**Kick-off: solar climbing vehicle kit**

We need a construction kit for children of eight and over: a small four-wheeled vehicle that the child builds, then sends over books, stones and kerbs, on sunlight or on a battery. The customer is a toy brand that sells online. Its returns come from broken or missing parts and from kits that a child can't finish. Plan for 60,000 kits a year.

What it has to do:

- Run from a solar panel or from one AA cell (IEC LR6, up to 14.5 x 50.5 mm), as the child chooses. The drive is rated 1.5 V, 0.3 W.
- On the cell, get over a 50 mm edge.
- On sunlight alone, climb a 20 mm edge in full sun, and still drive on level ground with the sun 45 degrees high.
- Travel at 0.05 to 0.15 m/s on a level floor on the cell, so that a child can watch it work.
- Offer at least three set-ups for different obstacles, changed by hand without tools.
- Go back into its box when built, in any set-up: 280 x 130 x 150 mm inside.
- Weigh no more than 220 g with its cell.
- Take a child's hand pressing down on top with 20 N, in any set-up.
- Go together at home with one small cross-head screwdriver. No soldering, no liquid glue, and no push above 30 N.
- Meet EN 71, including its limits on lead, and the REACH limits on phthalates.

It will be used indoors and in the garden, in dust and dry grass, but not in water. It drives forward only; nobody is asking for steering or remote control.

The maker is a general toy factory. It can press sheet metal, mould plastics and rubber, blow-mould, die-cast, turn, bend wire, saw, plate, die-cut and print, and its suppliers stock small motors, electrics and fasteners.

# The design

**What the sun can lift**

The panel sets the limits, so I start there. A 50 x 50 mm panel gives about 2 V and 0.15 A in full sun. The vehicle should weigh about 190 g, or 1.9 N. With the motor and the cell in the front half, the front axle carries about 1.1 N of it. To climb an edge, the driven front wheel lifts its axle about the point where the tyre touches. On a 20 mm edge with a tyre of 29.2 mm radius the lever is √(29.2² − 9.2²) = 27.7 mm, which takes 0.030 N m. At the worst, with the full radius as lever, it is 0.032 N m.

A 100 mm wheel would roll up 50 mm edges more easily. But on the 20 mm edge its lever is 40 mm, and 0.044 N m is more than the panel can give, as the next sum shows. With full drag it is at least 0.051 N m, and the gearbox has no room for a much higher reduction. I keep the tyre at 58.4 mm and look for height elsewhere.

The motor is a size 130 can with a low-current winding: 3,500 rpm free, 25 mA free, 0.4 A at stall. That makes 3.84 mN m per ampere. With a reduction of 133.4 and 65% efficiency:

- panel in full sun: (0.15 − 0.025) × 0.00384 × 133.4 × 0.65 = 0.042 N m
- cell at stall: 0.125 N m
- speed, running free: 3,500 / 133.4 = 26 rpm, or 0.08 m/s

One motor per axle would avoid a transmission, but each takes its own 25 mA before it gives any torque. Together they would have 0.10 A to work with instead of 0.125 A, so 0.033 N m. That fails the climb once full drag brings the need to 0.039. It has to be one motor for four wheels.

**A chassis that folds where the drive turns**

Driving only the rear axle leaves the front wheels stuck against the edge, so power must reach both ends. A gear train over 83 mm with 20 mm gears needs three idlers a side, each with its own pin. A smooth belt must be kept tight, which loads plain plastic bearings. I choose moulded ladder chain: a centre shaft, one chain forward on one side and one back on the other. Each loop has 29 snapped links of 7.9 mm pitch on eight-tooth sprockets.

For the set-ups, I fold the chassis in the middle. A hinge 10 mm above the centre shaft would shift the shaft by 9 mm in the rear half (2 × 10 × sin 27°), mostly along the chain, and a loop has only about 3 mm of slack. So the centre shaft is the hinge, and neither chain changes length. Between the lines from centre shaft to axles, the settings are 166, 142 and 113 degrees.

An arch on the same shaft, the yoke, carries the panel. Two curved links join it to the frame halves. Each link has three holes, and a headless steel pin passes through two frame lugs and the chosen hole. Screws would do the same job but need a tool. Drawn 7 mm, the pin frees the link and stays in one lug, so it doesn't get lost.

One frame moulding serves as both halves. The front one has the gearbox screwed under its posts. The rear one hangs on two brackets, which carry it 4 mm higher so that it folds past the gearbox.

**The 50 mm edge**

This edge is higher than the axle, so a smooth round wheel can only scrabble at it. Each tyre therefore has 24 cross ribs, 1.2 mm high, to hook on the edge. The gaps between them are 3 mm wide, so the tyre drops only 0.04 mm over each and still rolls smoothly. Each wheel also has three sockets, on centre and 7.5 and 15 mm off. On the outermost the wheel is a crank, whose far side swings 44.2 mm from the axle and can come down on top of the edge. That takes up to 1.1 N × 44.2 mm = 0.049 N m, more than the panel gives, so it is a job for the cell.

**Gearbox**

Laid across the vehicle, the motor with its shaft is 36.5 mm long and makes the box about 40 mm wide, which leaves only 5 mm a side inside the rails for the panel's leads and the wire joints. I lay it lengthwise, with a crown gear for the right-angle turn. The body of the box is then 29 mm wide. The stages are 32/10, 41/11, 39/13 and 41/11, module 0.5. The three spur stages share a centre distance of 13 mm, so one steel pin and the centre shaft carry all the gears but the motor's pinion. Acetal meets nylon at every mesh, since unlike plastics wear each other less.

At stall the last mesh carries 0.125 N m / 10.25 mm = 12.2 N. On a 2.8 mm face that is about 29 MPa at the tooth's root, with a form factor of 0.3.

**Shafts, fits and processes**

The centre shaft and both axles are the same 104 mm length of drawn 3 mm hexagon, in lead-free mild steel, nickel-plated. A hexagon drives every hub without a key or a set screw. Sprockets and spacers slide on and are shut in by their neighbours. Only wheels and side discs must hold, and they do it with three crush ribs in each socket. The discs also roll over edges that reach the middle of the vehicle.

With centred wheels and the hand on a corner of the panel, one axle takes up to 74% of the 20 N and one wheel 75% of that, so 11 N. On a 23 mm overhang that gives 253 N mm / 2.8 mm³ = 90 MPa, well under the steel's yield of 235 MPa. Wheels on their outer sockets shift the load, but even all 20 N on one wheel would give only 164 MPa.

At 60,000 kits the plastics are injection moulded. Structural pieces are ABS with walls mostly of 1.2 to 2 mm and about a degree of draft, less on ribs and lugs. Chain links and bushes are acetal. The natural-rubber tyres are pressed, and their free bore is 3% under the rim. The wheel's inner and outer tyre tabs alternate round the rim, so it needs no side cores. Rods are sawn and chamfered, the foam pad is die-cut, and the joint sleeves are cut from phthalate-free PVC tube.

**Electrics**

Motor, panel, cell holder and slide switch are bought with their leads soldered on. The switch has three positions, solar, off and cell, so the panel can't charge the cell. The child twists four joints, pushes a sleeve over each and presses it into a comb on the gearbox. The panel's leads have about 18 mm of slack for folding. The cell lies across the front half; its 58 mm holder clears the chain by 1.9 mm. Its plus lead loops out over that chain with only about 2 mm to spare, and nothing holds it there yet: the frame needs a clip that keeps it off the chain.

**Building it**

Gearbox first, then switch, holder and gearbox on the front half, and brackets on the rear. Halves and yoke are lined up and the centre shaft slides through. Then come links, pins, axles, inner chain covers, sprockets, outer chain covers, chains, wheels, panel and wiring. There are fourteen tapping screws, all 2 mm. A new chassis angle needs only the two pins; a new cell clips in from above.

**Check against the brief**

- Cell or sun, 1.5 V, 0.3 W: met. The largest cell, 14.5 x 50.5 mm, fits the 14.8 mm bay and leaves the spring 1.9 mm.
- 50 mm edge: missed as a dependable figure. I expect about 25 mm with centred wheels. On the outer sockets I expect 50 mm on some attempts at the flatter settings, and about 35 mm at the steepest. These figures are for smooth tyres. The cross ribs should better them, but trials must show whether they make 50 mm dependable, and at what height, without too much extra drag for the panel. If they don't, the vehicle needs larger wheels, and a larger panel to turn them: with a socket much further out, the chains would touch the ground.
- 20 mm edge in full sun: not shown yet. The lift takes 0.032 N m and rolling drag up to 0.007, so 0.039 together, against 0.042. A reduction of 108 would give only 0.034 and miss the climb at full drag; 133.4 costs some speed and loads the gears nearly a quarter more at stall. The margin is only 0.003 N m, and the tyre ribs above and the chain covers below will take some of it, so the climb is to be tested with both fitted, and the gears at stall. If the climb fails, the panel must be larger.
- Level ground, sun at 45 degrees: about 0.027 N m against an estimated 0.007. Met on paper; it won't climb a 20 mm edge then.
- Speed: met, about 0.075 m/s on level ground, within 0.05 to 0.15.
- Three set-ups without tools: the holes are there, but a child has to draw each pin by its 12 mm end, with an estimated 8 to 18 N; to be tested.
- Box: met. The worst cases, with wheels on their outer sockets, are 253 mm long at the flattest setting and 135 mm high at the steepest. Width is 115 mm. The box has 280 x 130 x 150 mm.
- Mass: a first estimate was 160 g, but the pieces add up to nearer 190 g. Under 220 g either way; to be weighed.
- 20 N hand: the axles hold by the sum above. The rest of the load path, from the panel's adhesive pad through yoke, links, pins and hinge brackets to the deck round the lugs, is to be tested.
- One cross-head screwdriver, no soldering, no liquid glue: met.
- Pushes under 30 N: chain links about 15 N and wheels 10 to 23 N, both estimates. The pinion misses: with its bore 0.05 mm under the shaft, about 18 MPa on 38 mm² at a friction of 0.15 makes 100 N. Its fit must be eased, or the motor bought with it on. By the same kind of sum each bush and the gear pin take about 40 to 60 N, so their fits must be eased too.
- EN 71 and REACH: materials chosen for them; to be tested.
- Dust and dry grass: not shown. The gearbox has two open windows, 8 x 13 mm, under its gears, which must be closed; the chains are to be run in both.

The chains have no tensioner, and the crush ribs will loosen if wheels are changed often. That saves pieces, but both stay open: if trials show chains jumping or wheels coming off, they need a tensioner and a screw in each wheel's hub. An open chain could draw in a child's finger or hair where it runs onto its sprockets. Each chain therefore has two ABS covers inside its loop, one on each side of the sprockets. They hang on the sprockets' hubs, and one screw holds them together. All four are the same moulding and add about 8 g with their screws. They can't go outside the chain, which the wheels' sockets pass by only 0.9 mm.

The covers' edges lie 0.7 to 1.5 mm inside the chain. The front chain's slack upper run rests on them, but the rear chain's slack lower run can hang about 10 mm below them midway, and about 5 mm where it meets the teeth. Fingers and hair are to be tested there, and that test holds up the release. If either gets caught, this run needs a guard below it.

design.py (build123d, millimetres) builds the pieces and their assembly, and ends with product, the parts list, where each made piece names the folder of its shop programs. Its other words: bodies: what moves as one, the first standing still; joins: how the copies of a body hold; joints: a tree, each at 0 in the pose drawn; holds_by: the pair that keeps a setting, or hand, or load; stops: copies that meet at the end of a range; couples: gears, screws, belts and cables; rolls: how it runs on the floor; cables: drawn only; order: each copy with the way it comes from, and how far; show: about six seconds of the product at work; comes_out: pulls right out; along: threaded on before the wire is fixed; yearly: how many are made in a year; spec: the ratings, loads, sizes and flows of such a product; turn: leaves its place by turning; drives: what moves each axis. Part 1 of 2:

FILE: design.py
"""Solar climbing vehicle: a four-wheel-drive kit whose two frame halves fold about the driven centre shaft."""

import functools
import math

from build123d import *


# ---------------------------------------------------------------- all mouldings
WALL = 1.5
RIB = 1.0
DRAFT = 1.0  # degrees
FINE_DRAFT = 0.6  # on ribs, rails and lugs
PLAY = 0.2  # running and end play
LEAD_IN = 0.3
PRESS = 0.08  # plastic in plastic

# ---------------------------------------------------------------- shafts and screws
SHAFT_AF, SHAFT_LENGTH, SHAFT_CHAMFER = 3.0, 104.0, 0.5  # drawn hexagon, 3 mm across flats, h9
HEX_SLIP, HEX_LAND = SHAFT_AF + 0.05, 4.6  # every socket slides on freely and drives by its flats
GRIP_AF, GRIP_WIDE, GRIP_RAMP, GRIP_LAND = SHAFT_AF - 0.2, 0.25, 0.6, 2.8  # three crush ribs, in the sockets that must also hold on
HUB_GRIP, LOCK_GRIP = 3.5, 1.2  # the ribs' length: when new, 10 to 23 N on a wheel or disc, and 8 to 18 N on a lock pin in both its lugs
JOURNAL_D, GEAR_JOURNAL_D = 3.7, 3.6  # greased, they run on the hexagon's tumbled corners
HUB_R = 3.2
END_PLAY = 0.3  # to each side of the chassis, when the wheels and discs are pushed home on the shafts' ends
SCREW_D, PILOT_D, CLEAR_D = 2.0, 1.6, 2.3  # 2 mm tapping screws
LONG_SCREW, BOX_SCREW, SHORT_SCREW = 10.0, 8.0, 6.0
LOCK_LENGTH, LOCK_END_Y, LOCK_CLEAR_AF = 22.0, -4.7, 3.2  # plain hexagon pins that set the chassis angle

# ---------------------------------------------------------------- chain drive
PITCH, SPROCKET_TEETH, RUN_LINKS = 7.9, 8, 10
TOOTH_ANGLE = 360 / SPROCKET_TEETH
PITCH_R = PITCH / 2 / math.sin(math.radians(TOOTH_ANGLE / 2))
ARM = (RUN_LINKS + 0.5) * PITCH  # centre shaft to each axle
CHAIN_Y = 36.3  # the shoes pass the yoke's legs by 1.2 mm, and by 0.7 with all play taken up
LINK_R, LINK_PLATE, LINK_EYE, LINK_INSIDE = 2.0, 1.0, 1.2, 2.6
LINK_BAR_D, LINK_PEG_D, LINK_PEG_GRIP = 3.0, 1.6, 0.6
LINK_RAMP, EYE_RAMP, PEG_RAMP = 30, 0.6, 0.2  # degrees, and the depths of the bevels that spread the arms
LINK_SHOE, LINK_SHOE_HIGH = 0.4, 0.5
COVER_R, COVER_IN, COVER_OUT, COVER_POST, COVER_POST_R = 6.8, 2.8, 4.0, 4.0, 2.4  # the covers inside each loop; their faces are measured from the sprockets' middle, their posts from mid-length
SPROCKET_R, SPROCKET_WIDTH, SPROCKET_TIP, SPROCKET_WEB, SPROCKET_RECESS = 12.4, 4.8, 3.8, 1.8, (7.0, 10.6)
SPROCKET_FLANK, FLANK_R, FLANK_ARC = 26, 4.5, 55  # the gap's form after ISO 606: each flank leaves the seat this many degrees off the radius, and curves over to the tip

# ---------------------------------------------------------------- wheels and side discs
TYRE_R, TYRE_WIDE, WHEEL_Y = 29.2, 4.4, 50.2
TYRE_STRETCH = 0.03  # its free bore is this much smaller than the rim
TREAD_RIBS, TREAD_DEEP, TREAD_GAP = 24, 1.2, 3.0
SPOKES, WHEEL_WALL = 6, 1.2
RIM_R, RIM_HALF, TAB_R, TAB_THICK = 24.8, 3.25, 26.3, 1.1
OUTER_TAB, INNER_TAB = 13, 36  # degrees of rim
WINDOW_IN, WINDOW_OUT, WINDOW_NARROW, WINDOW_WIDE = 12.8, 22.0, 3.2, 8.2
DIMPLE_AT, DIMPLE_D, DIMPLE_DEEP = 21.0, 1.5, 0.5
CROWN_R, CROWN_HIGH, FIN_IN, FIN_R, FIN_HIGH, BEAD_R, BEAD_ARC, BEAD_HIGH = 5.3, 2.4, 1.2, 8.0, 4.0, 8.2, 70, 0.8
SPOKE_RIB = (-2.6, -1.6)  # its edge at the hub and at the rim
SOCKETS = (0, 7.5, 15.0)  # on the inner face: the first for level ground, the others make the wheel a crank that steps up high obstacles
DISC_Y, DISC_R, DISC_FACE_R, DISC_DEEP, DISC_RIM, DISC_GROOVE = 56.5, 17.4, 13.2, 5.4, 3.2, (14.4, 2.9)
DISC_HOLE_D, DISC_HOLES = 2.2, ((0, 5.5), (0, -5.5), (0, 11), (0, -11), (8, 0), (-8, 0))

# ---------------------------------------------------------------- frame half: x along the deck, origin on the front half's centre shaft
DECK_Z, DECK_START, DECK_END, KNEE_R = 18.5, -3.0, 64.5, 2.5
UNDER_Z = DECK_Z - WALL
FRAME_Y, RAIL, RAIL_Z, NOSE_X, NOSE_Z, CHIN_X = 27.0, 1.9, 7.7, 94.3, 14.5, 88.5
RAIL_IN = FRAME_Y - RAIL
FLOOR_X, FLOOR_Z, BUMPER_X, BUMPER_Z, BUMPER_LEAN, TROUGH_R = 76.0, RAIL_Z + WALL, 90.4, 17.3, 1.5, 3.5
AXLE_Z = 13.3
AXLE_X = math.sqrt(ARM**2 - AXLE_Z**2)
AXLE_BOSS_Y = 22.0
CLAWS, CLAW_X, CLAW_PITCH, CLAW_DEEP = 5, 36.0, 5.0, 4.8
POST_X, POST_Y, POST_R, POST_TOP, POST_FOOT = 3.0, 18.3, 3.0, 23.3, 13.0
TRAY_X, TRAY_Y, TRAY_Z = (-1.4, 7.8), 14.0, 15.7
LUG_X, LUG_Z, LUG_R, LUG_IN, LUG_OUT, LUG_FOOT = 3.0, 27.9, 4.1, 2.1, 5.3, (-2.8, 8.5)
GUSSET_X, GUSSET_Z, GUSSET_Y = (-2.0, 6.4), 24.0, 13.5
HATCH = (-1.2, 5.6, 6.0, 12.0)
WINDOW_Y = RAIL_IN + 0.3  # the outer windows run out into the rails
HINGE_WINDOW = ((11.5, WINDOW_Y), (11.5, 16.5), (24, 12.5), (24, WINDOW_Y))
LINK_WINDOW = ((11.5, -8.8), (25.5, -3.5), (25.5, 3.5), (11.5, 8.8))
WELL_X, WELL_Y, WELL_WALL = (55.6, 61.6), 5.2, 1.2  # the well under the switch
MIDDLE_WINDOW = ((38.5, -13), (42.5, -13), (49.5, -WELL_Y), (WELL_X[1], -WELL_Y), (WELL_X[1], WELL_Y), (49.5, WELL_Y), (42.5, 13), (38.5, 13))
SIDE_WINDOW = ((46, WINDOW_Y), (46, 20.5), (51, 13.5), (65.5, 13), (76.5, 21.5), (76.5, WINDOW_Y))
RAMP_WINDOW = ((68.7, -6.5), (75.5, -12.3), (79, -12.3), (79, 12.3), (75.5, 12.3), (68.7, 6.5))
FLOOR_SLOT = (7.0, 2.6)
DECK_HOLES, DECK_HOLE_D = ((50, 10.6), (43.5, 17.2)), 1.3
HOLDER_X, HOLDER_BOSSES, HOLDER_BOSS_Z, BOSS_R = 34.3, (-15, 0, 15), 13.2, 2.1
RIB_Z = UNDER_Z - 2.8
UNDER_RIBS = (((8.5, 13.2), (HOLDER_X, 5.0)), ((HOLDER_X, 0), (HOLDER_X, RAIL_IN + 0.6)), ((39.5, 25.5), (51.2, 9.3)), ((50.8, 9.4), (63.5, 9.4)))
HINGE_RIB = ((8.5, -13.2), (8.5, 13.2))
TROUGH_RIBS = (-12, 0, 12)
STOP_Y, STOP_WIDE, STOP_HIGH = 22.0, 4.5, 2.8
SWITCH_X, SWITCH_EARS = 58.6, 15.0

# ---------------------------------------------------------------- chassis hinge
DROOP = TOOTH_ANGLE / 4  # each arm below the level, as drawn
HINGE_Z = TYRE_R + ARM * math.sin(math.radians(DROOP))
REAR_RISE = 4.0  # the rear half rides higher on its brackets, to fold past the gearbox
REAR_PIVOT = (AXLE_X - math.sqrt(ARM**2 - (AXLE_Z + REAR_RISE) ** 2), -REAR_RISE)
FRONT_TILT = DROOP + math.degrees(math.asin(AXLE_Z / ARM))
REAR_TILT = DROOP + math.degrees(math.asin((AXLE_Z + REAR_RISE) / ARM))
EAR_THICK, EAR_R = 3.0, 3.4
BRACKET_Y, BRACKET_HUB_R, BRACKET_HUB_Y, BRACKET_TAIL = (22.9, 24.9), 3.8, 21.0, (13.0, 8.5)
BRACKET_RIB = ((4.5, 1.5), (11.0, 5.5))
FRONT_FOLDS, REAR_FOLDS = (0, 16, 32), (-9, 0, 13)  # degrees from the pose as drawn: the arms stand at 166, 142 and 113 degrees
FIRST_HOLE = 16  # degrees from the front link's pivot
ARC_R = math.hypot(LUG_X, LUG_Z)
ARC_HALF, ARC_THICK, ARC_WEB, ARC_EYE_R = 3.5, 3.8, 2.0, 2.7
REAR_EYE, REAR_EYE_R = (-2.8, 31.2), 2.8  # the rear link's pivot, from the centre shaft
YOKE_HALF, YOKE_IN, YOKE_OUT, YOKE_UNDER, YOKE_TOP, YOKE_CORNER = 3.4, 27.4, 29.7, 21.8, 25.8, 3.5
EYE_R, FIN_Y, FIN_Z = 3.4, 25.0, 32.5
SHORT_HUB, LONG_HUB = CHAIN_Y - YOKE_OUT - END_PLAY, CHAIN_Y - FRAME_Y - END_PLAY  # a sprocket's, from its middle
WHEEL_HUB_Y, DISC_HUB_Y = CHAIN_Y + SHORT_HUB, CHAIN_Y + LONG_HUB  # where the hubs of wheel and disc meet a sprocket
REBATE_X, REBATE_Z, RELIEF_X = -1.2, 23.2, -2.0  # room for the rear half's edge and gussets when it lies flat

# ---------------------------------------------------------------- solar panel
PANEL, PANEL_THICK, PANEL_Z, PANEL_BORDER, PANEL_CELLS, BUS_WIDE = 50.0, 2.4, 41.0, 2.0, 4, 1.4
PANEL_AMPS = 0.15  # in full sun
PANEL_X = -1.0  # behind the centre shaft
PAD, PAD_THICK, PAD_CORNER = (19.0, 23.0), 1.0, 2.0
SEAT, SEAT_THICK = (20.0, 24.0), 2.3  # on top of the yoke
SEAT_Z = PANEL_Z - PANEL_THICK - PAD_THICK
PANEL_TAGS = ((8.0, 19.5), (8.0, 15.5))  # plus, minus

# ---------------------------------------------------------------- gearbox, in the front half's coordinates
MODULE, PRESSURE_ANGLE, SHIFT, BACKLASH = 0.5, 20, 0.3, 0.08
MOTOR_TEETH, CROWN_TEETH = 10, 32
CROWN_PINION, IDLER_TEETH, IDLER_PINION, STEP_TEETH, STEP_PINION, OUTPUT_TEETH = 11, 41, 13, 39, 11, 41
RATIO = CROWN_TEETH / MOTOR_TEETH * IDLER_TEETH / CROWN_PINION * STEP_TEETH / IDLER_PINION * OUTPUT_TEETH / STEP_PINION  # 133
PIN_X, PIN_D, PIN_LENGTH = MODULE * (OUTPUT_TEETH + STEP_PINION) / 2, 2.0, 28.0  # ISO 2338 pin
PIN_PRESS, PIN_SLIP, PIN_BOSS_Y = 0.02, 0.05, 16.3  # it is pressed into the right shell, and the left one slips over it
GEAR_ROOM, GEAR_FACE, PIN_HUB_R, PIN_BORE = 10.0, 2.0, 2.2, PIN_D + 0.15
PINION_TOOTH, WHEEL_TOOTH = (0.95, 1.35), (1.1, 1.25)  # addendum and dedendum in modules: long teeth stay in mesh with the bearings' play
CROWN_BAND, CROWN_TIP_Y, CROWN_ROOT_Y, CROWN_DISC = (7.9, 8.9), 2.25, 3.3, 1.4
CROWN_HUB_Y = GEAR_ROOM + PLAY / 2  # the mesh pushes this end against the shell
CROWN_END_Y, IDLER_Y, IDLER_END_Y, STEP_Y, OUTPUT_FACE = -1.3, 1.2, -6.2, -3.7, 2.8
BOX_Y, BOX_WALL, BOX_BACK, BOX_FRONT, BOX_BOTTOM, BOX_TOP, BOX_CORNER, BOX_ROUND = 14.5, 1.5, -12.6, 26.1, -15.6, POST_FOOT + 0.4, 3.5, 11.0
BOX_SCREWS = ((BOX_BACK + BOX_CORNER, BOX_BOTTOM + BOX_CORNER), (BOX_FRONT - BOX_CORNER, BOX_BOTTOM + BOX_CORNER), (BOX_FRONT - BOX_CORNER, BOX_TOP - BOX_CORNER))
PILOT_DEEP, BOX_SEAT_Y, WELL_R, WELL_BOSS_R, SPIGOT_R, SPIGOT_HIGH = 7.0, 2.6, 2.05, 3.0, 1.75, 0.8
BOX_WINDOWS, BOX_WINDOW, MOTOR_SLOT, MOTOR_VENT = (0.0, PIN_X - 0.5), (8.0, 6.5), (14.0, 3.0), (5.5, 9.0)
BOX_PANEL, BOX_PANEL_AT = (9.5, 9.0), (20.0, -4.0)
POD_WEB_Z, POD_WEB_LONG = -8.5, 7.0
BUSH_D, BUSH_FLANGE_D, BUSH_FLANGE, BUSH_PROUD = 6.0, 8.0, 2.0, 0.5
BUSH_Y = GEAR_ROOM + PLAY + BUSH_FLANGE
NOSE_R, NOSE_Y, NOSE_LEAD = 2.7, 11.0, 0.25  # the noses of idler and output gear lie in the bushes until the shaft goes in
IDLER_SPIGOT = 1.0  # and the idler's other end lies in the output gear
# Size 130 can motor (FA-130 outline); its pocket and seats also take a can of 20.1 x 15.1 with a front boss of 6.15.
MOTOR_X, MOTOR_D, MOTOR_FLATS, MOTOR_LENGTH = BOX_FRONT + 0.3, 20.0, 15.0, 25.0
MOTOR_BOSS_D, MOTOR_BOSS, MOTOR_CAP_D, MOTOR_CAP, MOTOR_SHAFT_D, MOTOR_SHAFT = 6.0, 1.6, 10.0, 2.0, 2.0, 9.5
MOTOR_TAG_BACK, MOTOR_TAG_Z, MOTOR_TAG, TAG_WINDOW = 22.5, 3.5, (2.0, 2.5, 0.4), (4.5, 10.0)  # the tags stand on one flat of the end cap
MOTOR_PLAY, MOTOR_END_PLAY = 0.15, 0.25
POCKET_END = MOTOR_X + MOTOR_LENGTH + MOTOR_END_PLAY
PINION_LENGTH, PINION_BORE = 6.0, MOTOR_SHAFT_D - 0.05  # pressed on flush with the shaft's end
VOLTS, MOTOR_RPM, IDLE_AMPS, STALL_AMPS, EFFICIENCY = 1.5, 3500, 0.025, 0.4, 0.65  # a low-current winding, which the panel can turn; the efficiency is the gearing's

# ---------------------------------------------------------------- the gears' gates, in each piece's coordinates
GATE_SINK = 0.5  # a gate on the floor of a notch keeps its vestige under the running face
GATE_NOTCH = (3.0, 1.8, GATE_SINK)
PINION_GATE = (MOTOR_SHAFT_D / 2 + 0.7, 0, PINION_LENGTH - GATE_SINK)
STEP_GATE = (PIN_HUB_R - 0.45, 0, CROWN_END_Y - PLAY - GATE_SINK)
IDLER_GATE = (NOSE_R - 0.5, 0, NOSE_Y - GATE_SINK)
OUTPUT_GATE = (6.0, 0, IDLER_END_Y - PLAY - GATE_SINK)
CROWN_GATE, GATE_RIB = (3.3, 0, CROWN_HUB_Y), 1.4  # this one stands on a rib beside the hub, and passes outside the shell's boss

# ---------------------------------------------------------------- electrics
CELL_D, CELL_LENGTH, CELL_CAP_D, CELL_CAP = 14.3, 50.3, 5.1, 1.2  # IEC LR6 (AA)
HOLDER, HOLDER_END, HOLDER_FLOOR, HOLDER_SIDE, HOLDER_CORNER = (16.6, 58.0, 15.0), 2.2, 1.3, 6.0, 5.5
HOLDER_CLIP, HOLDER_GRIP, HOLDER_RECESS_D, HOLDER_RECESS, HOLDER_OUTLET = (22.0, 12.0), 0.5, 7.6, 1.2, (5.5, 2.8)
BAY_D = 14.8  # takes the largest LR6
CELL_Z = HOLDER_FLOOR + CELL_D / 2
HOLDER_IN = HOLDER[1] / 2 - HOLDER_END
CONTACT_D, CONTACT, CONTACT_TAG, EYELET_D = 6.0, 0.9, 0.3, 2.6
SPRING_WIRE, SPRING_TIP_D = 0.6, 4.4
SPRING_FITTED = 2 * HOLDER_IN - CONTACT - CONTACT_TAG - CELL_LENGTH  # 8 mm when free
SWITCH_PLATE, SWITCH_BODY, SWITCH_TRAVEL = (5.7, 19.5, 0.5), (5.5, 10.0, 5.0), 2.0
KNOB, SWITCH_TAG, SWITCH_TAG_PITCH = (3.4, 4.6, 3.6), (1.6, 0.4, 3.0), 3.2
LEAD_D, SLEEVE_D, SLEEVE_BORE, SLEEVE_LENGTH = 1.0, 3.5, 2.0, 12.0  # a sleeve is tight on two leads
LEAD_BEND = 4.5
COMB_SLOT, COMB_PRONG, COMB_HIGH, COMB_WIDE = 3.0, 1.2, 3.0, 3.0  # on the left shell; it pinches each sleeve onto its leads
POD_Y = MOTOR_FLATS / 2 + MOTOR_PLAY + BOX_WALL
JOINTS_X = [BOX_FRONT + 2.5 + k * (COMB_SLOT + COMB_PRONG) for k in range(4)]  # minus, solar, motor, cell
JOINT_Y, JOINT_Z = POD_Y + SLEEVE_D / 2, -1.0


# ================================================================ helpers
def slope(degrees):
    return math.tan(math.radians(degrees))


def polar(radius, degrees):
    return radius * math.cos(math.radians(degrees)), radius * math.sin(math.radians(degrees))


def side(y):
    """The x-z plane at y; a positive extrusion runs toward -y."""
    return Plane.XZ.offset(-y)


def outline(points, radius=0.0):
    """A polygon with round corners: one radius for all, or one for each point."""
    radii = radius if isinstance(radius, (tuple, list)) else [radius] * len(points)
    turning = sum(a[0] * b[1] - a[1] * b[0] for a, b in zip(points, [*points[1:], points[0]]))
    with BuildSketch(mode=Mode.PRIVATE) as shape:
        Polygon(*(points if turning > 0 else points[::-1]), align=None)
        for point, r in zip(points, radii):
            if r:
                fillet(shape.vertices().sort_by_distance((*point, 0))[0], r)
    return shape.sketch


def both_sides(points):
    return [points, [(x, -y) for x, y in points]]


def blade(profile, thick, root, way=1):
    """A plate with this x-z profile, `thick` at the level `root` and thinning by the draft up (way 1) or down (-1)."""
    box = profile.bounding_box()
    levels = (box.min.Y - 1, box.max.Y + 1)
    low, high = (thick / 2 - way * (z - root) * slope(FINE_DRAFT) for z in levels)
    wedge = outline([(-low, levels[0]), (low, levels[0]), (high, levels[1]), (-high, levels[1])])
    with BuildPart(mode=Mode.PRIVATE) as plate:
        with BuildSketch(Plane.XZ):
            add(profile)
        extrude(amount=thick, both=True)
        with BuildSketch(Plane.YZ):
            add(wedge)
        extrude(amount=box.diagonal + box.center().length, both=True, mode=Mode.INTERSECT)
    return plate.part


def boss(radius, start, end, chamfered=0.0):
    """A drafted round boss on the z axis that narrows from `start` to `end`."""
    tip, way = radius - abs(end - start) * slope(DRAFT), math.copysign(1, end - start)
    nose = [(tip, end - way * chamfered), (tip - chamfered, end)] if chamfered else [(tip, end)]
    return turned([(0, start), (radius, start), *nose, (0, end)])


def turned(points, radius=0.0, arc=360):
    """The solid of revolution about z of these (r, z) points, symmetric about +x."""
    section = outline(points, radius)
    with BuildPart(mode=Mode.PRIVATE) as solid:
        with BuildSketch(Plane.XZ.rotated((0, 0, -arc / 2 if arc < 360 else 0))):
            add(section)
        revolve(axis=Axis.Z, revolution_arc=arc)
    return solid.part


def bore(diameter, start, end, lead=LEAD_IN, draft=0.0):
    """A hole on the z axis with a lead-in at `start`; a drafted one has its size half-way down."""
    way, taper = math.copysign(1, end - start), abs(end - start) / 2 * slope(draft)
    return turned([(0, start), (diameter / 2 + taper + lead, start), (diameter / 2 + taper, start + way * lead), (diameter / 2 - taper, end), (0, end)])


def hex_socket(middle, *mouths, long=HEX_LAND, across=HEX_SLIP):
    """The sliding fit for a hexagon: a parallel land centred on z = middle, which opens with draft and a lead-in toward each mouth."""
    with BuildPart(mode=Mode.PRIVATE) as socket:
        with BuildSketch(Plane.XY.offset(middle)):
            RegularPolygon(across / 2, 6, major_radius=False)
        extrude(amount=long / 2, both=True)
        for mouth in mouths:
            way = math.copysign(1, mouth - middle)
            land = middle + way * long / 2
            flat = across / 2 + abs(mouth - land) * slope(FINE_DRAFT)
            if abs(mouth - land) > 0.01:
                for z, half in ((land, across / 2), (mouth, flat)):
                    with BuildSketch(Plane.XY.offset(z)):
                        RegularPolygon(half, 6, major_radius=False)
                loft(ruled=True)
            corner = flat / math.cos(math.pi / 6)
            add(turned([(0, mouth), (corner + 0.15, mouth), (corner - 0.45, mouth - way * 0.6), (0, mouth - way * 0.6)]))
    return socket.part


def gripping_socket(floor, mouth, grip):
    """A sliding fit with a crush rib on every second flat. The ribs run `grip` from the floor and then fade, so the core pin draws straight out."""
    way, high = math.copysign(1, mouth - floor), (HEX_SLIP - GRIP_AF) / 2
    land = min(GRIP_LAND, abs(mouth - floor) - 0.7)
    with BuildPart(mode=Mode.PRIVATE) as rib:
        for along, crest in ((0, GRIP_AF / 2), (grip, GRIP_AF / 2), (grip + GRIP_RAMP, GRIP_AF / 2 + 1.5 * high)):
            with BuildSketch(Plane.XY.offset(floor + way * along)):
                Polygon((0, crest), (GRIP_WIDE, crest + 2 * high), (-GRIP_WIDE, crest + 2 * high), align=None)
        loft(ruled=True)
    with BuildPart(mode=Mode.PRIVATE) as socket:
        add(hex_socket(floor + way * land / 2, mouth, long=land))
        with PolarLocations(0, 3):
            add(rib.part, mode=Mode.SUBTRACT)
    return socket.part


def half_tooth(teeth, shift, radius):
    """Half the angle (radians) of an involute tooth at this radius."""
    involute = lambda angle: math.tan(angle) - angle
    pressure, pitch_r = math.radians(PRESSURE_ANGLE), MODULE * teeth / 2
    thick = MODULE * (math.pi / 2 + 2 * shift * math.tan(pressure)) - BACKLASH / 2
    return thick / 2 / pitch_r + involute(pressure) - involute(math.acos(min(1, pitch_r * math.cos(pressure) / radius)))


def spur(teeth, shift):
    """An involute gear's outline, with a tooth on +x."""
    pitch_r = MODULE * teeth / 2
    addendum, dedendum = PINION_TOOTH if shift > 0 else WHEEL_TOOTH
    root, tip = pitch_r + MODULE * (shift - dedendum), pitch_r + MODULE * (shift + addendum)
    base = max(root, pitch_r * math.cos(math.radians(PRESSURE_ANGLE)))
    radii = [base + (tip - base) * t for t in (0, 0.15, 0.4, 0.7, 1)]
    at = lambda k, r, hand: polar(r, 360 * k / teeth + hand * math.degrees(half_tooth(teeth, shift, r)))
    with BuildSketch(mode=Mode.PRIVATE) as gear:
        with BuildLine():
            for k in range(teeth):
                for hand in (-1, 1):
                    Spline(*[at(k, r, hand) for r in radii])
                    if base > root:
                        Line(at(k, root, hand), at(k, base, hand))
                Line(at(k, tip, -1), at(k, tip, 1))
                Line(at(k, root, 1), at(k + 1, root, -1))
        make_face()
    return gear.sketch


def toothed(teeth, shift, start, end):
    profile = spur(teeth, shift)
    with BuildPart(mode=Mode.PRIVATE) as gear:
        with BuildSketch(Plane.XY.offset(min(start, end))):
            add(profile)
        extrude(amount=abs(end - start), dir=(0, 0, 1))
    return gear.part


ALONG_Y, AGAINST_Y = Rot(-90, 0, 0), Rot(90, 0, 0)  # lay a piece's z axis along +y or -y


# ================================================================ chassis
def trough():
    """The room above the middle of the ramp, floor and bumper, as an x-z outline."""
    ramp = (FLOOR_X - DECK_END) / (DECK_Z - FLOOR_Z)
    low, top = FLOOR_Z - WALL / 2, DECK_Z + 1
    return outline([(DECK_END - WALL * 0.8 - ramp, top), (FLOOR_X - WALL * 0.2, low), (BUMPER_X - BUMPER_LEAN + WALL * 0.4, low), (BUMPER_X + WALL / 2, BUMPER_Z - 0.3),
                    (BUMPER_X + WALL + 0.2, BUMPER_Z - 0.3), (BUMPER_X + WALL + 0.4, top)], (0, 0, TROUGH_R + WALL / 2, 0, 0, 0))


def rail_profile(claws):
    bottom = [point for k in range(claws) for point in ((CLAW_X + k * CLAW_PITCH, RAIL_Z), (CLAW_X + (k + 0.65) * CLAW_PITCH, RAIL_Z - CLAW_DEEP), (CLAW_X + (k + 0.85) * CLAW_PITCH, RAIL_Z - CLAW_DEEP))]
    bottom += [(CLAW_X + claws * CLAW_PITCH, RAIL_Z)] if claws else []
    return outline([(DECK_START, DECK_Z), (DECK_START + 0.2, RAIL_Z), *bottom, (CHIN_X, RAIL_Z), (NOSE_X - 0.2, NOSE_Z), (NOSE_X, DECK_Z)])


def rib_between(a, b):
    """A rib under the deck."""
    long, heading = math.dist(a, b), math.degrees(math.atan2(b[1] - a[1], b[0] - a[0]))
    return Pos(*a) * Rot(0, 0, heading) * blade(outline([(0, UNDER_Z + 0.2), (0.1, RIB_Z), (long - 0.1, RIB_Z), (long, UNDER_Z + 0.2)]), RIB + 0.1, UNDER_Z, -1)


def switch_well(wall):
    """The well under the switch, as a solid that reaches this far into its sides, front and floor."""
    back, front, half = WELL_X[0], WELL_X[1] + wall, WELL_Y + wall
    with BuildPart(mode=Mode.PRIVATE) as well:
        with BuildSketch(Plane.XY.offset(UNDER_Z)):
            add(outline([(back, -half), (front, -half), (front, half), (back, half)], (0, 0.2 + wall, 0.2 + wall, 0)))
        extrude(amount=RAIL_Z + WELL_WALL - wall - UNDER_Z, taper=DRAFT)
    return well.part


@functools.cache
def make_frame_half():
    """One moulding serves as front and as rear half. The claws are on the side that has no chain."""
    knee = WALL * 0.35
    deck_section = outline(
        [(DECK_START, DECK_Z), (DECK_END, DECK_Z), (FLOOR_X, FLOOR_Z), (BUMPER_X - BUMPER_LEAN, FLOOR_Z), (BUMPER_X, BUMPER_Z), (BUMPER_X + WALL, BUMPER_Z),
         (BUMPER_X - BUMPER_LEAN + WALL - 0.3, RAIL_Z), (FLOOR_X - knee, RAIL_Z), (DECK_END - knee, UNDER_Z), (DECK_START, UNDER_Z)],
        (0, KNEE_R, KNEE_R, TROUGH_R, 0, 0, TROUGH_R + WALL, KNEE_R + WALL, KNEE_R - WALL, 0))
    windows = [outline(w, 1.5) for w in (LINK_WINDOW, RAMP_WINDOW, *both_sides(HINGE_WINDOW), *both_sides(SIDE_WINDOW))]
    windows.append(outline(MIDDLE_WINDOW, (1.5, 1.5, 1.5, 0.2, 0.2, 1.5, 1.5, 1.5)))
    rail_y, plate_y = FRAME_Y - RAIL / 2, RAIL_IN + 0.6
    lug_profile = outline([(LUG_FOOT[0], UNDER_Z + 0.5), (LUG_FOOT[1], UNDER_Z + 0.5), (LUG_X + LUG_R * 0.9, LUG_Z + LUG_R), (LUG_X - LUG_R * 0.8, LUG_Z + LUG_R)], (0, 0, 3.6, 3.6))
    lug = blade(lug_profile, LUG_OUT - LUG_IN, LUG_Z)
    gusset = blade(outline([(LUG_OUT - 0.5, UNDER_Z + 0.5), (GUSSET_Y, UNDER_Z + 0.5), (GUSSET_Y, DECK_Z), (LUG_OUT - 0.5, GUSSET_Z)]), 1.2, DECK_Z)
    axle_boss = blade(outline([(AXLE_X - HUB_R - 0.2, RAIL_Z + 0.5), (AXLE_X + HUB_R + 0.2, RAIL_Z + 0.5), (AXLE_X + HUB_R, AXLE_Z + HUB_R), (AXLE_X - HUB_R, AXLE_Z + HUB_R)], (0, 0, 3.1, 3.1)), plate_y - AXLE_BOSS_Y, FLOOR_Z)
    trough_rib = blade(outline([(AXLE_X + 2, FLOOR_Z - 0.4), (BUMPER_X - 3, FLOOR_Z - 0.4), (BUMPER_X, FLOOR_Z + 3.5), (BUMPER_X + 0.2, FLOOR_Z + 5.5), (AXLE_X + 4, FLOOR_Z + 2)]), 1.2, FLOOR_Z)
    trough_room = blade(trough(), 2 * (RAIL_IN + 0.13), FLOOR_Z - WALL / 2, -1)
    with BuildPart() as frame:
        # side rails, their inner faces drafted upward where they line the trough
        for y, claws in ((-rail_y, CLAWS), (rail_y, 0)):
            add(Pos(0, y, 0) * blade(rail_profile(claws), RAIL, DECK_Z, -1))
        add(trough_room, mode=Mode.SUBTRACT)
        # deck, ramp and trough with their windows
        with BuildPart():
            with BuildSketch(Plane.XZ):
                add(deck_section)
            extrude(amount=plate_y, both=True)
            with BuildSketch():
                add(windows)
                for hand in (-1, 1):
                    with Locations(((HATCH[0] + HATCH[1]) / 2, hand * (HATCH[2] + HATCH[3]) / 2)):
                        Rectangle(HATCH[1] - HATCH[0], HATCH[3] - HATCH[2])
                    with Locations((AXLE_X + 1.5, hand * (AXLE_BOSS_Y - FLOOR_SLOT[1] / 2 - 0.2))):
                        Rectangle(FLOOR_SLOT[0] - 3, FLOOR_SLOT[1])
            extrude(amount=DECK_Z + 1, mode=Mode.SUBTRACT)
        # ribs under the deck
        add([rib_between(*HINGE_RIB), *[rib_between(*ends) for pair in UNDER_RIBS for ends in both_sides(pair)]])
        # well for the switch, open toward the gearbox for its leads
        add(switch_well(WELL_WALL))
        add(switch_well(0), mode=Mode.SUBTRACT)
        for hand in (-1, 1):
            # sunk tray and screw post at the hinge end
            tray_x, tray_long = sum(TRAY_X) / 2, TRAY_X[1] - TRAY_X[0]
            with BuildSketch(Plane.XY.offset(UNDER_Z + 0.2)):
                with Locations((tray_x, hand * (TRAY_Y - 1.2 + plate_y) / 2)):
                    Rectangle(tray_long + 2.4, plate_y - TRAY_Y + 1.2)
            extrude(amount=RIB_Z - UNDER_Z - 0.2, taper=DRAFT)
            with Locations((tray_x, hand * (TRAY_Y + RAIL_IN - 0.2) / 2, DECK_Z)):
                Box(tray_long, RAIL_IN - 0.2 - TRAY_Y, 2 * (DECK_Z - TRAY_Z), mode=Mode.SUBTRACT)
            with Locations((POST_X, hand * POST_Y, 0)):
                add([boss(POST_R + 0.1, TRAY_Z - 0.2, POST_TOP, 0.9), boss(POST_R, RIB_Z + 0.2, POST_FOOT)])
                add(bore(PILOT_D, POST_FOOT, POST_TOP - WALL, draft=FINE_DRAFT), mode=Mode.SUBTRACT)
            # lugs for the angle link
            add(Pos(0, hand * (LUG_IN + LUG_OUT) / 2, 0) * lug)
            add([Pos(x, 0, 0) * Rot(0, 0, hand * 90) * gusset for x in GUSSET_X])
            add(Pos(LUG_X, 0, LUG_Z) * ALONG_Y * gripping_socket(hand * (LUG_IN - PLAY), hand * (LUG_OUT + 0.1), PLAY + LOCK_GRIP), mode=Mode.SUBTRACT)
            # axle bearing
            add(Pos(0, hand * (AXLE_BOSS_Y + plate_y) / 2, 0) * axle_boss)
            add(Pos(AXLE_X, 0, AXLE_Z) * ALONG_Y * bore(JOURNAL_D, hand * FRAME_Y, hand * (AXLE_BOSS_Y - 0.5)), mode=Mode.SUBTRACT)
            # stop for the cell holder, boss for the switch
            with Locations((HOLDER_X + HOLDER[0] / 2 + 0.7, hand * STOP_Y, DECK_Z + STOP_HIGH / 2)):
                Box(1.2, STOP_WIDE, STOP_HIGH)
            with Locations((SWITCH_X, hand * SWITCH_EARS / 2, 0)):
                add(boss(BOSS_R + 0.1, UNDER_Z + 0.2, RAIL_Z))
                add(bore(PILOT_D, DECK_Z, RAIL_Z, draft=FINE_DRAFT), mode=Mode.SUBTRACT)
            with Locations(*[(x, hand * y, DECK_Z) for x, y in DECK_HOLES]):
                Cylinder(DECK_HOLE_D / 2, WALL, mode=Mode.SUBTRACT)
        with Locations(*[(0, y, 0) for y in TROUGH_RIBS]):
            add(trough_rib)
        with Locations(*[(HOLDER_X, y, 0) for y in HOLDER_BOSSES]):
            add(boss(BOSS_R + 0.1, UNDER_Z + 0.2, HOLDER_BOSS_Z))
            add(bore(PILOT_D, DECK_Z, HOLDER_BOSS_Z, draft=FINE_DRAFT), mode=Mode.SUBTRACT)
    return frame.part


def ear(start):
    """A screw ear under a frame post, reaching along +y or -y from `start`."""
    way = math.copysign(1, POST_Y - start)
    tip = POST_Y + way * EAR_R
    plan = outline([(POST_X - EAR_R - 0.2, start), (POST_X + EAR_R + 0.2, start), (POST_X + EAR_R, tip), (POST_X - EAR_R, tip)], (0, 0, 3.3, 3.3))
    section = outline([(start, POST_FOOT - EAR_THICK - 0.05), (tip, POST_FOOT - EAR_THICK + 0.05), (tip, POST_FOOT - 0.045), (start, POST_FOOT + 0.045)])
    with BuildPart(mode=Mode.PRIVATE) as tab:
        with BuildSketch():
            add(plan)
            with Locations((POST_X, POST_Y)):
                Circle(CLEAR_D / 2, mode=Mode.SUBTRACT)
        extrude(amount=DECK_Z)
        with BuildSketch(Plane.YZ):
            add(section)
        extrude(amount=DECK_Z, both=True, mode=Mode.INTERSECT)
    return tab.part


@functools.cache
def make_hinge_bracket_right():
    """Screwed under a post of the rear half, inside its rail; it turns on the centre shaft."""
    x, z = REAR_PIVOT
    inner, outer = BRACKET_Y
    plate = outline([(x - BRACKET_HUB_R - 0.3, z - 5.5), (BRACKET_TAIL[0] + 4.5, BRACKET_TAIL[1]), (BRACKET_TAIL[0], RIB_Z), (-0.6, RIB_Z), (x - BRACKET_HUB_R + 0.6, 2)], (2.5, 2.5, 1, 1, 3))
    with BuildPart() as bracket:
        with BuildSketch(side(outer)):
            add(plate)
        extrude(amount=outer - inner)
        with Locations(Pos(x, 0, z) * ALONG_Y):
            add([boss(BRACKET_HUB_R, outer, BRACKET_HUB_Y), boss(BRACKET_HUB_R, outer, YOKE_IN - PLAY)])
            add(bore(JOURNAL_D, BRACKET_HUB_Y, YOKE_IN), mode=Mode.SUBTRACT)
        with Locations(Pos(BRACKET_TAIL[0] - 1, 0, BRACKET_TAIL[1]) * ALONG_Y):
            add(boss(2.6, inner + 0.2, BRACKET_HUB_Y - 0.5))
            add(bore(2.6, outer, BRACKET_HUB_Y - 1), mode=Mode.SUBTRACT)
        with BuildSketch(side(outer)):
            SlotCenterPoint([(a + b) / 2 for a, b in zip(*BRACKET_RIB)], BRACKET_RIB[1], 1.2)
        extrude(amount=-WALL)
        add(ear(inner + 0.2))
    return bracket.part


def make_hinge_bracket_left():
    with BuildPart() as bracket:
        add(mirror(make_hinge_bracket_right(), about=Plane.XZ, mode=Mode.PRIVATE))
    return bracket.part


# Where the angle links hang on the yoke, and where each half's lugs are (x, z from the centre shaft).
LUG_ANGLE = FRONT_TILT + math.degrees(math.atan2(LUG_X, LUG_Z))
FRONT_EYE = polar(ARC_R, 90 - LUG_ANGLE + FIRST_HOLE)
REAR_LUG_R = math.hypot(LUG_X - REAR_PIVOT[0], LUG_Z - REAR_PIVOT[1])
REAR_LUGS = {fold: polar(REAR_LUG_R, 90 + REAR_TILT + fold + math.degrees(math.asin((LUG_X - REAR_PIVOT[0]) / REAR_LUG_R))) for fold in REAR_FOLDS}
# For each setting: the hole's angle along the rear link's arc, and how far the link then leans down.
REAR_HOLES = {fold: 2 * math.degrees(math.asin(math.dist(REAR_EYE, lug) / 2 / ARC_R)) for fold, lug in REAR_LUGS.items()}
REAR_LEANS = {fold: math.degrees(math.atan2(REAR_EYE[1] - z, REAR_EYE[0] - x)) - REAR_HOLES[fold] / 2 for fold, (x, z) in REAR_LUGS.items()}


def angle_link(angles, turns):
    """A curved link with its pivot at the origin and a hexagon hole at each of these angles along the arc that leaves it along +x, turned as the lock pin is there."""
    pivot, *holes = [(ARC_R * math.sin(math.radians(a)), ARC_R * (math.cos(math.radians(a)) - 1)) for a in (0, *angles)]
    with BuildLine(mode=Mode.PRIVATE):
        spine = ThreePointArc(pivot, holes[0], holes[-1])
    with BuildPart(mode=Mode.PRIVATE) as link:
        with BuildSketch():
            SlotArc(spine, 2 * ARC_HALF)
        extrude(amount=ARC_WEB / 2, both=True)
        with BuildSketch():  # the flange along its back, and a ring round each hole
            SlotArc(spine, 2 * ARC_HALF)
            with Locations((0, -ARC_R)):
                Circle(ARC_R + ARC_HALF - 1.2, mode=Mode.SUBTRACT)
            with Locations(pivot, *holes):
                Circle(ARC_EYE_R)
        extrude(amount=ARC_THICK / 2, both=True)
        add(bore(CLEAR_D, ARC_THICK / 2, -ARC_THICK / 2), mode=Mode.SUBTRACT)
        with Locations(*[Pos(*hole) * Rot(0, 0, turn) for hole, turn in zip(holes, turns)]):
            add(hex_socket(0, ARC_THICK / 2, -ARC_THICK / 2, long=ARC_THICK, across=LOCK_CLEAR_AF), mode=Mode.SUBTRACT)
    return link.part


def make_front_link():
    return angle_link([FIRST_HOLE + fold for fold in FRONT_FOLDS], [LUG_ANGLE - FIRST_HOLE - FRONT_TILT - fold for fold in FRONT_FOLDS])


def make_rear_link():
    return angle_link(REAR_HOLES.values(), [REAR_LEANS[fold] - REAR_TILT - fold for fold in REAR_FOLDS])


@functools.cache
def make_yoke():
    """The arch on the centre shaft: its two cheeks carry both angle links and the seat for the solar panel."""
    under_seat = SEAT_Z - SEAT_THICK
    arch = outline([(-YOKE_OUT, -6), (-YOKE_IN, -6), (-YOKE_IN, YOKE_UNDER), (YOKE_IN, YOKE_UNDER), (YOKE_IN, -6), (YOKE_OUT, -6), (YOKE_OUT, YOKE_TOP), (-YOKE_OUT, YOKE_TOP)],
                   (0, 0, 2, 2, 0, 0, YOKE_CORNER, YOKE_CORNER))
    legs = outline([(-YOKE_HALF - 0.01, -YOKE_HALF - 0.01), (YOKE_HALF + 0.01, -YOKE_HALF - 0.01), (YOKE_HALF + 0.01, SEAT_Z), (-YOKE_HALF - 0.01, SEAT_Z)], (YOKE_HALF, YOKE_HALF, 0, 0))
    fin = [(LUG_OUT - 1, YOKE_TOP - 0.5), (FIN_Y, YOKE_TOP - 0.5), (FIN_Y, YOKE_TOP), (LUG_OUT - 1, FIN_Z)]
    with BuildSketch(mode=Mode.PRIVATE) as cheek:
        with Locations(FRONT_EYE):
            Circle(EYE_R)
        with Locations(REAR_EYE):
            Circle(REAR_EYE_R)
        add(outline([(0, YOKE_UNDER + 0.6), (FRONT_EYE[0] + 1, FRONT_EYE[1] - EYE_R * 0.9), (FRONT_EYE[0] + 1.6, FRONT_EYE[1] + EYE_R * 0.85), (YOKE_HALF, under_seat + 0.5),
                     (REAR_EYE[0] - 2, under_seat + 0.5), (REAR_EYE[0] - 2, REAR_EYE[1] - 0.9), (RELIEF_X + 0.4, YOKE_TOP - 0.5)]))
    drafted = lambda middle, half, ends: outline([(x, middle + hand * (half + (ends / 2 - abs(x)) * slope(FINE_DRAFT))) for hand in (-1, 1) for x in (-ends * hand, 0, ends * hand)])
    cheek_plan = drafted((LUG_IN + LUG_OUT) / 2, (LUG_OUT - LUG_IN) / 2 - 0.02, 10)
    seat_plan = outline([(PANEL_X + way * SEAT[0] / 2 if way else 0, hand * (SEAT[1] / 2 - 0.2 * abs(way))) for hand in (-1, 1) for way in (-hand, 0, hand)], (2, 0, 2) * 2)
    with BuildPart() as yoke:
        with BuildSketch(Plane.YZ):
            add(arch)
        extrude(amount=YOKE_HALF, both=True, taper=DRAFT)
        with BuildSketch(Plane.XZ):
            add(legs)
        extrude(amount=YOKE_OUT + 1, both=True, mode=Mode.INTERSECT)
        with Locations((FRONT_EYE[0] - ARC_HALF - 0.5, 0, YOKE_UNDER + 1.8)):  # room for the front link's eye
            Box(YOKE_HALF, 2 * LUG_IN + 0.2, YOKE_TOP, align=(Align.MIN, Align.CENTER, Align.MIN), mode=Mode.SUBTRACT)
        with Locations((REBATE_X, 0, REBATE_Z)):
            Box(YOKE_HALF, 2 * YOKE_IN + 0.2, 5, align=(Align.MAX, Align.CENTER, Align.MAX), mode=Mode.SUBTRACT)
        with Locations((RELIEF_X, 0, YOKE_TOP)):
            Box(YOKE_HALF, 2 * GUSSET_Y, 8, align=(Align.MAX, Align.CENTER, Align.CENTER), mode=Mode.SUBTRACT)
        with BuildSketch(Plane.YZ):
            add([outline([(hand * y, z) for y, z in fin]) for hand in (-1, 1)])
        extrude(amount=WALL / 2, both=True)
        with BuildPart():  # the cheeks
            with BuildSketch():
                add([cheek_plan, mirror(cheek_plan, about=Plane.XZ, mode=Mode.PRIVATE)])
            extrude(amount=SEAT_Z, dir=(0, 0, 1))
            with BuildSketch(Plane.XZ):
                add(cheek.sketch)
            extrude(amount=2 * LUG_OUT, both=True, mode=Mode.INTERSECT)
        with BuildPart():  # the seat
            with BuildSketch():
                add(seat_plan)
            extrude(amount=PANEL_Z, dir=(0, 0, 1))
            with BuildSketch(Plane.XZ):
                add(drafted(SEAT_Z - SEAT_THICK / 2, SEAT_THICK / 2, 12))
            extrude(amount=SEAT[1], both=True, mode=Mode.INTERSECT)
        for hand in (-1, 1):
            add(ALONG_Y * bore(JOURNAL_D, hand * (YOKE_OUT + 0.05), hand * (YOKE_IN - 0.5)), mode=Mode.SUBTRACT)
            for x, z in (FRONT_EYE, REAR_EYE):
                add(Pos(x, 0, z) * ALONG_Y * bore(PILOT_D, hand * (LUG_OUT + 0.1), hand * 0.5, 0.4), mode=Mode.SUBTRACT)
    return yoke.part


def make_foam_pad():
    """Double-sided adhesive foam."""
    with BuildPart() as pad:
        with BuildSketch():
            RectangleRounded(*PAD, PAD_CORNER)
        extrude(amount=PAD_THICK)
    return pad.part


# ================================================================ running gear
def hex_rod(length):
    """A length of drawn hexagon, chamfered at both ends."""
    corner, end = SHAFT_AF / math.sqrt(3), length / 2
    with BuildPart(mode=Mode.PRIVATE) as rod:
        with BuildSketch():
            RegularPolygon(SHAFT_AF / 2, 6, major_radius=False)
        extrude(amount=end, both=True)
        add(turned([(0, -end), (corner - SHAFT_CHAMFER, -end), (corner + 1, 1 + SHAFT_CHAMFER - end), (corner + 1, end - 1 - SHAFT_CHAMFER), (corner - SHAFT_CHAMFER, end), (0, end)]), mode=Mode.INTERSECT)
    return rod.part


def make_centre_shaft():
    """The gearbox's output, and the pin of the chassis hinge."""
    return hex_rod(SHAFT_LENGTH)


@functools.cache
def make_axle():
    return hex_rod(SHAFT_LENGTH)


@functools.cache
def make_lock_pin():
    """It lies in a frame's two lugs and one hole of its angle link. Drawn by its long end, or pushed with the kit's screwdriver, it frees the link and stays in one lug."""
    return hex_rod(LOCK_LENGTH)


@functools.cache
def make_sprocket():
    """The short hub faces the yoke on the centre shaft, the long hub faces the rail on an axle."""
    seat = LINK_BAR_D / 2 + 0.15
    across, along = seat * math.cos(math.radians(SPROCKET_FLANK)), seat * math.sin(math.radians(SPROCKET_FLANK))
    with BuildSketch(mode=Mode.PRIVATE) as gap:
        with BuildLine():
            ThreePointArc((-along, -across), (-seat, 0), (-along, across))
            lower, upper = [JernArc((-along, hand * across), polar(1, hand * SPROCKET_FLANK), FLANK_R, hand * FLANK_ARC) for hand in (-1, 1)]
            Polyline(lower @ 1, (PITCH, 0), upper @ 1)
        make_face()
    recess = outline([polar(SPROCKET_RECESS[k % 2], k * TOOTH_ANGLE / 2) for k in range(2 * SPROCKET_TEETH)], 0.7)
    bevel = [(SPROCKET_RECESS[1] + 0.2, SPROCKET_WIDTH / 2), (SPROCKET_R + 0.1, SPROCKET_TIP / 2), (SPROCKET_R + 0.1, SPROCKET_WIDTH / 2)]
    with BuildPart() as sprocket:
        with BuildSketch() as star:
            Circle(SPROCKET_R)
            with PolarLocations(PITCH_R, SPROCKET_TEETH):
                add(gap.sketch, mode=Mode.SUBTRACT)
            fillet([v for v in star.vertices() if math.hypot(v.X, v.Y) > SPROCKET_R - 0.1], 0.8)
        extrude(amount=SPROCKET_WIDTH / 2, both=True)
        add([turned([(r, hand * z) for r, z in bevel]) for hand in (-1, 1)], mode=Mode.SUBTRACT)  # the tips narrow, to find the chain's openings
        with BuildSketch(Plane.XY.offset(SPROCKET_WEB / 2), Plane.XY.offset(-SPROCKET_WIDTH / 2)):  # both faces are cored out to a web
            add(recess)
        extrude(amount=(SPROCKET_WIDTH - SPROCKET_WEB) / 2, mode=Mode.SUBTRACT)
        add([boss(HUB_R, 0, -SHORT_HUB), boss(HUB_R, 0, LONG_HUB)])
        add(hex_socket(0, -SHORT_HUB, LONG_HUB), mode=Mode.SUBTRACT)
    return sprocket.part


@functools.cache
def make_chain_link():
    """The bar and its pegs are on the y axis. The eyes, one pitch along +x, ride up their bevels and spring over the next link's pegs, with a push of about 15 N."""
    outer = LINK_INSIDE + LINK_PLATE + PLAY
    step = (LINK_R + 0.3, PITCH - LINK_R - 0.3)
    peg_r, peg_end, eye_face, run = LINK_PEG_D / 2, outer + LINK_PEG_GRIP, outer + LINK_EYE, 1 / slope(LINK_RAMP)
    heel, toe = step[0] + 0.3, step[1] - 0.3
    shoe = outline([(heel, outer), (toe, outer), (toe, eye_face), (toe - LINK_SHOE * run, eye_face + LINK_SHOE), (heel + LINK_SHOE * run, eye_face + LINK_SHOE), (heel, eye_face)])
    with BuildPart() as link:
        with BuildSketch(side(eye_face)):
            with Locations((PITCH, 0)):
                Circle(LINK_R)
                Rectangle(PITCH - step[1], 2 * LINK_R, align=(Align.MAX, Align.CENTER))
        extrude(amount=LINK_EYE)
        inner_face = link.faces().sort_by(Axis.Y)[0]
        chamfer(inner_face.edges().sort_by(Axis.X)[1:], EYE_RAMP * run, EYE_RAMP, reference=inner_face)
        with Locations(Pos(PITCH, outer, 0) * ALONG_Y):
            Cylinder(peg_r + PLAY / 2, 2 * LINK_EYE, mode=Mode.SUBTRACT)
        with BuildSketch(side(LINK_INSIDE + LINK_PLATE)):
            Circle(LINK_R)
            Rectangle(step[1], 2 * LINK_R, align=(Align.MIN, Align.CENTER))
        extrude(amount=LINK_PLATE)
        with Locations((PITCH / 2, eye_face, 0)):
            Box(step[1] - step[0], LINK_EYE + PLAY, 2 * LINK_R, align=(Align.CENTER, Align.MAX, Align.CENTER))
        with BuildSketch():  # the shoe on the outside of each arm, ramped at both ends
            add(shoe)
        extrude(amount=LINK_R + LINK_SHOE_HIGH)
        add(ALONG_Y * turned([(0, 0), (LINK_BAR_D / 2, 0), (LINK_BAR_D / 2, LINK_INSIDE + 0.2), (peg_r, LINK_INSIDE + 0.2), (peg_r, peg_end - PEG_RAMP), (peg_r - PEG_RAMP * run, peg_end), (0, peg_end)]))
        mirror(about=Plane.XZ)
    return link.part

@functools.cache
def make_chain_cover():
    """Two of these close the sides of a chain's loop, with the sprockets between them. They hang on the sprockets' hubs; z = 0 is the sprockets' middle."""
    rib_start, rib_end = SPROCKET_R + 1.6, ARM - SPROCKET_R - 1.6
    rib = blade(outline([(rib_start, PLAY / 2), (rib_end, PLAY / 2), (rib_end, COVER_IN + 0.2), (rib_start, COVER_IN + 0.2)]), RIB + 0.1, COVER_IN, -1)
    with BuildPart() as cover:
        with BuildSketch(Plane.XY.offset(COVER_IN)):
            with Locations((ARM / 2, 0)):
                SlotOverall(ARM + 2 * COVER_R, 2 * COVER_R)
            with Locations((0, 0), (ARM, 0)):
                Circle(HUB_R + 0.3, mode=Mode.SUBTRACT)
        extrude(amount=COVER_OUT - COVER_IN)
        add(rib)
        with Locations((ARM / 2 - COVER_POST, 0, 0)):  # the screw passes through this post of the outer cover
            add(boss(COVER_POST_R, COVER_IN + 0.2, 0))
            add(bore(CLEAR_D, COVER_OUT, 0, 0.1), mode=Mode.SUBTRACT)
        with Locations((ARM / 2 + COVER_POST, 0, 0)):  # and bites in this post of the inner one
            add([boss(COVER_POST_R, COVER_IN + 0.2, 0), boss(COVER_POST_R, COVER_IN + 0.2, COVER_OUT + 1)])
            add(bore(PILOT_D, 0, COVER_OUT + 0.4, draft=FINE_DRAFT), mode=Mode.SUBTRACT)
    return cover.part


@functools.cache
def make_wheel():
    """z = 0 is the tyre's middle, +z is outboard. The outer and inner tabs alternate, so the rim has no undercut."""
    back, lean = RIM_HALF - WHEEL_WALL, 2 * RIM_HALF * slope(DRAFT)
    hub_end, shaft_end = WHEEL_HUB_Y - WHEEL_Y, SHAFT_LENGTH / 2 - WHEEL_Y
    rim_in, lip = RIM_R - WHEEL_WALL - 0.1, RIM_HALF - TAB_THICK
    with BuildSketch(mode=Mode.PRIVATE) as window:
        add(outline([(WINDOW_IN, -WINDOW_NARROW), (WINDOW_OUT, -WINDOW_WIDE - 0.6), (WINDOW_OUT + 1, 0), (WINDOW_OUT, WINDOW_WIDE + 0.6), (WINDOW_IN, WINDOW_NARROW)]))
        Circle(WINDOW_OUT, mode=Mode.INTERSECT)
        fillet([v for v in window.vertices() if abs(v.Y) > 1], 1.0)
    rib = blade(outline([(HUB_R - 0.8, back + 0.3), (rim_in + 0.6, back + 0.3), (rim_in + 0.6, SPOKE_RIB[1]), (HUB_R - 0.8, SPOKE_RIB[0])]), RIB + 0.1, back, -1)
    fin = blade(outline([(FIN_IN, RIM_HALF - 0.3), (FIN_R, RIM_HALF - 0.3), (FIN_R - 0.3, RIM_HALF + 1.2), (CROWN_R - 1.3, RIM_HALF + FIN_HIGH), (FIN_IN + 0.1, RIM_HALF + FIN_HIGH)]), 1.2, RIM_HALF)
    with BuildPart() as wheel:
        add(turned([(0, RIM_HALF), (RIM_R, RIM_HALF), (RIM_R - lean, -RIM_HALF), (rim_in + lean, -RIM_HALF), (rim_in, back), (0, back)], (0, 0, 0, 0, 0.6, 0)))
        with PolarLocations(0, SPOKES):
            add(turned([(RIM_R - 0.5, lip), (TAB_R, lip), (TAB_R, RIM_HALF), (RIM_R - 0.5, RIM_HALF)], arc=OUTER_TAB))
            add(rib)
        with PolarLocations(0, SPOKES, 180 / SPOKES):
            add(turned([(RIM_R - 0.5, -RIM_HALF), (TAB_R, -RIM_HALF), (TAB_R, -lip), (RIM_R + lean + 0.02, -lip), (RIM_R + 0.03, RIM_HALF), (RIM_R - 0.5, RIM_HALF)], arc=INNER_TAB))
        with BuildSketch(Plane.XY.offset(back)):
            with PolarLocations(0, SPOKES, 180 / SPOKES):
                add(window.sketch)
        extrude(amount=WHEEL_WALL, mode=Mode.SUBTRACT)
        with Locations((0, 0, RIM_HALF)), PolarLocations(DIMPLE_AT, SPOKES):
            Cylinder(DIMPLE_D / 2, 2 * DIMPLE_DEEP, mode=Mode.SUBTRACT)
        # the spinner on the outer face: a ring, three fins round an open middle, and three beads
        add(turned([(CROWN_R - 1.2, RIM_HALF), (CROWN_R, RIM_HALF), (CROWN_R - 0.1, RIM_HALF + CROWN_HIGH), (CROWN_R - 1.1, RIM_HALF + CROWN_HIGH)]))
        with PolarLocations(0, 3):
            add(fin)
        with PolarLocations(0, 3, 60):
            add(turned([(BEAD_R - 1, RIM_HALF), (BEAD_R, RIM_HALF), (BEAD_R, RIM_HALF + BEAD_HIGH), (BEAD_R - 1, RIM_HALF + BEAD_HIGH)], arc=BEAD_ARC))
        # three like sockets along a spoke; the axle's end stops on their floors
        with Locations(*[(-r, 0, 0) for r in SOCKETS]):
            add(boss(HUB_R, back + 0.2, hub_end))
            add(gripping_socket(shaft_end, hub_end, HUB_GRIP), mode=Mode.SUBTRACT)
    return wheel.part


def make_tyre():
    """An oval ring with its free bore, which the rim stretches. Gaps straight across the tread leave ribs that hook on an edge."""
    inside = RIM_R * (1 - TYRE_STRETCH)
    with BuildPart() as tyre:
        with BuildSketch(Plane.XZ):
            with Locations(((TYRE_R + inside) / 2, 0)):
                Ellipse((TYRE_R - inside) / 2, TYRE_WIDE / 2)
        revolve(axis=Axis.Z)
        with PolarLocations(TYRE_R, TREAD_RIBS, 180 / TREAD_RIBS):
            Box(2 * TREAD_DEEP, TREAD_GAP, 2 * TYRE_WIDE, mode=Mode.SUBTRACT)
    return tyre.part


SPACER_LENGTH = SHORT_HUB + LONG_HUB


def make_spacer():
    with BuildPart() as spacer:
        add(boss(HUB_R + 0.1, 0, SPACER_LENGTH))
        add(hex_socket(SPACER_LENGTH - HEX_LAND / 2 - 1, 0, SPACER_LENGTH), mode=Mode.SUBTRACT)
    return spacer.part


@functools.cache
def make_side_disc():
    """A belly wheel on each end of the centre shaft; z = 0 is its outer face."""
    shoulder, rim, shaft_end, hub_end = DISC_RIM - DISC_DEEP, DISC_R - 2.4, SHAFT_LENGTH / 2 - DISC_Y, DISC_HUB_Y - DISC_Y
    groove_r, groove = DISC_GROOVE
    with BuildPart() as disc:
        add(turned([(0, 0), (DISC_FACE_R, 0), (groove_r, -groove), (rim, shoulder), (DISC_R, shoulder), (DISC_R, -DISC_DEEP), (rim - 0.2, -DISC_DEEP), (groove_r, -groove - WALL),
                    (groove_r - 1, -groove - WALL), (DISC_FACE_R - 1, -WALL), (0, -WALL)], (0, 0.8, 0.2, 1.2, 1.55, 1.55, 0, 0, 0, 0, 0)))
        add(boss(HUB_R, -1, hub_end))
        add(gripping_socket(shaft_end, hub_end, HUB_GRIP), mode=Mode.SUBTRACT)
        with Locations(*DISC_HOLES):
            Cylinder(DISC_HOLE_D / 2, 2 * WALL, mode=Mode.SUBTRACT)
        add(bore(DISC_HOLE_D, 0, shaft_end, 0.1, FINE_DRAFT), mode=Mode.SUBTRACT)
        with PolarLocations(0, 2, angular_range=180):  # the moulded cross
            Box(2 * DISC_FACE_R - 2, 0.5, 0.5, mode=Mode.SUBTRACT)
    return disc.part


# ================================================================ gearbox
def box_outline(inset):
    corner = BOX_CORNER - inset
    return outline([(BOX_BACK + inset, BOX_BOTTOM + inset), (BOX_FRONT - inset, BOX_BOTTOM + inset), (BOX_FRONT - inset, BOX_TOP - inset), (BOX_BACK + inset, BOX_TOP - inset)], (corner, corner, corner, BOX_ROUND - inset))


def motor_pocket(grow, start, end):
    """The +y half of the motor's flat-sided section, grown all round, from x = start to end with drafted ends."""
    with BuildPart(mode=Mode.PRIVATE) as pocket:
        with BuildSketch(Plane.XZ):
            with Locations(((start + end) / 2, 0)):
                Rectangle(end - start, 2 * MOTOR_D)
        extrude(amount=MOTOR_FLATS / 2 + grow, dir=(0, 1, 0), taper=DRAFT)
        with BuildSketch(Plane.YZ):
            Circle(MOTOR_D / 2 + grow)
        extrude(amount=end + 1, mode=Mode.INTERSECT)
    return pocket.part
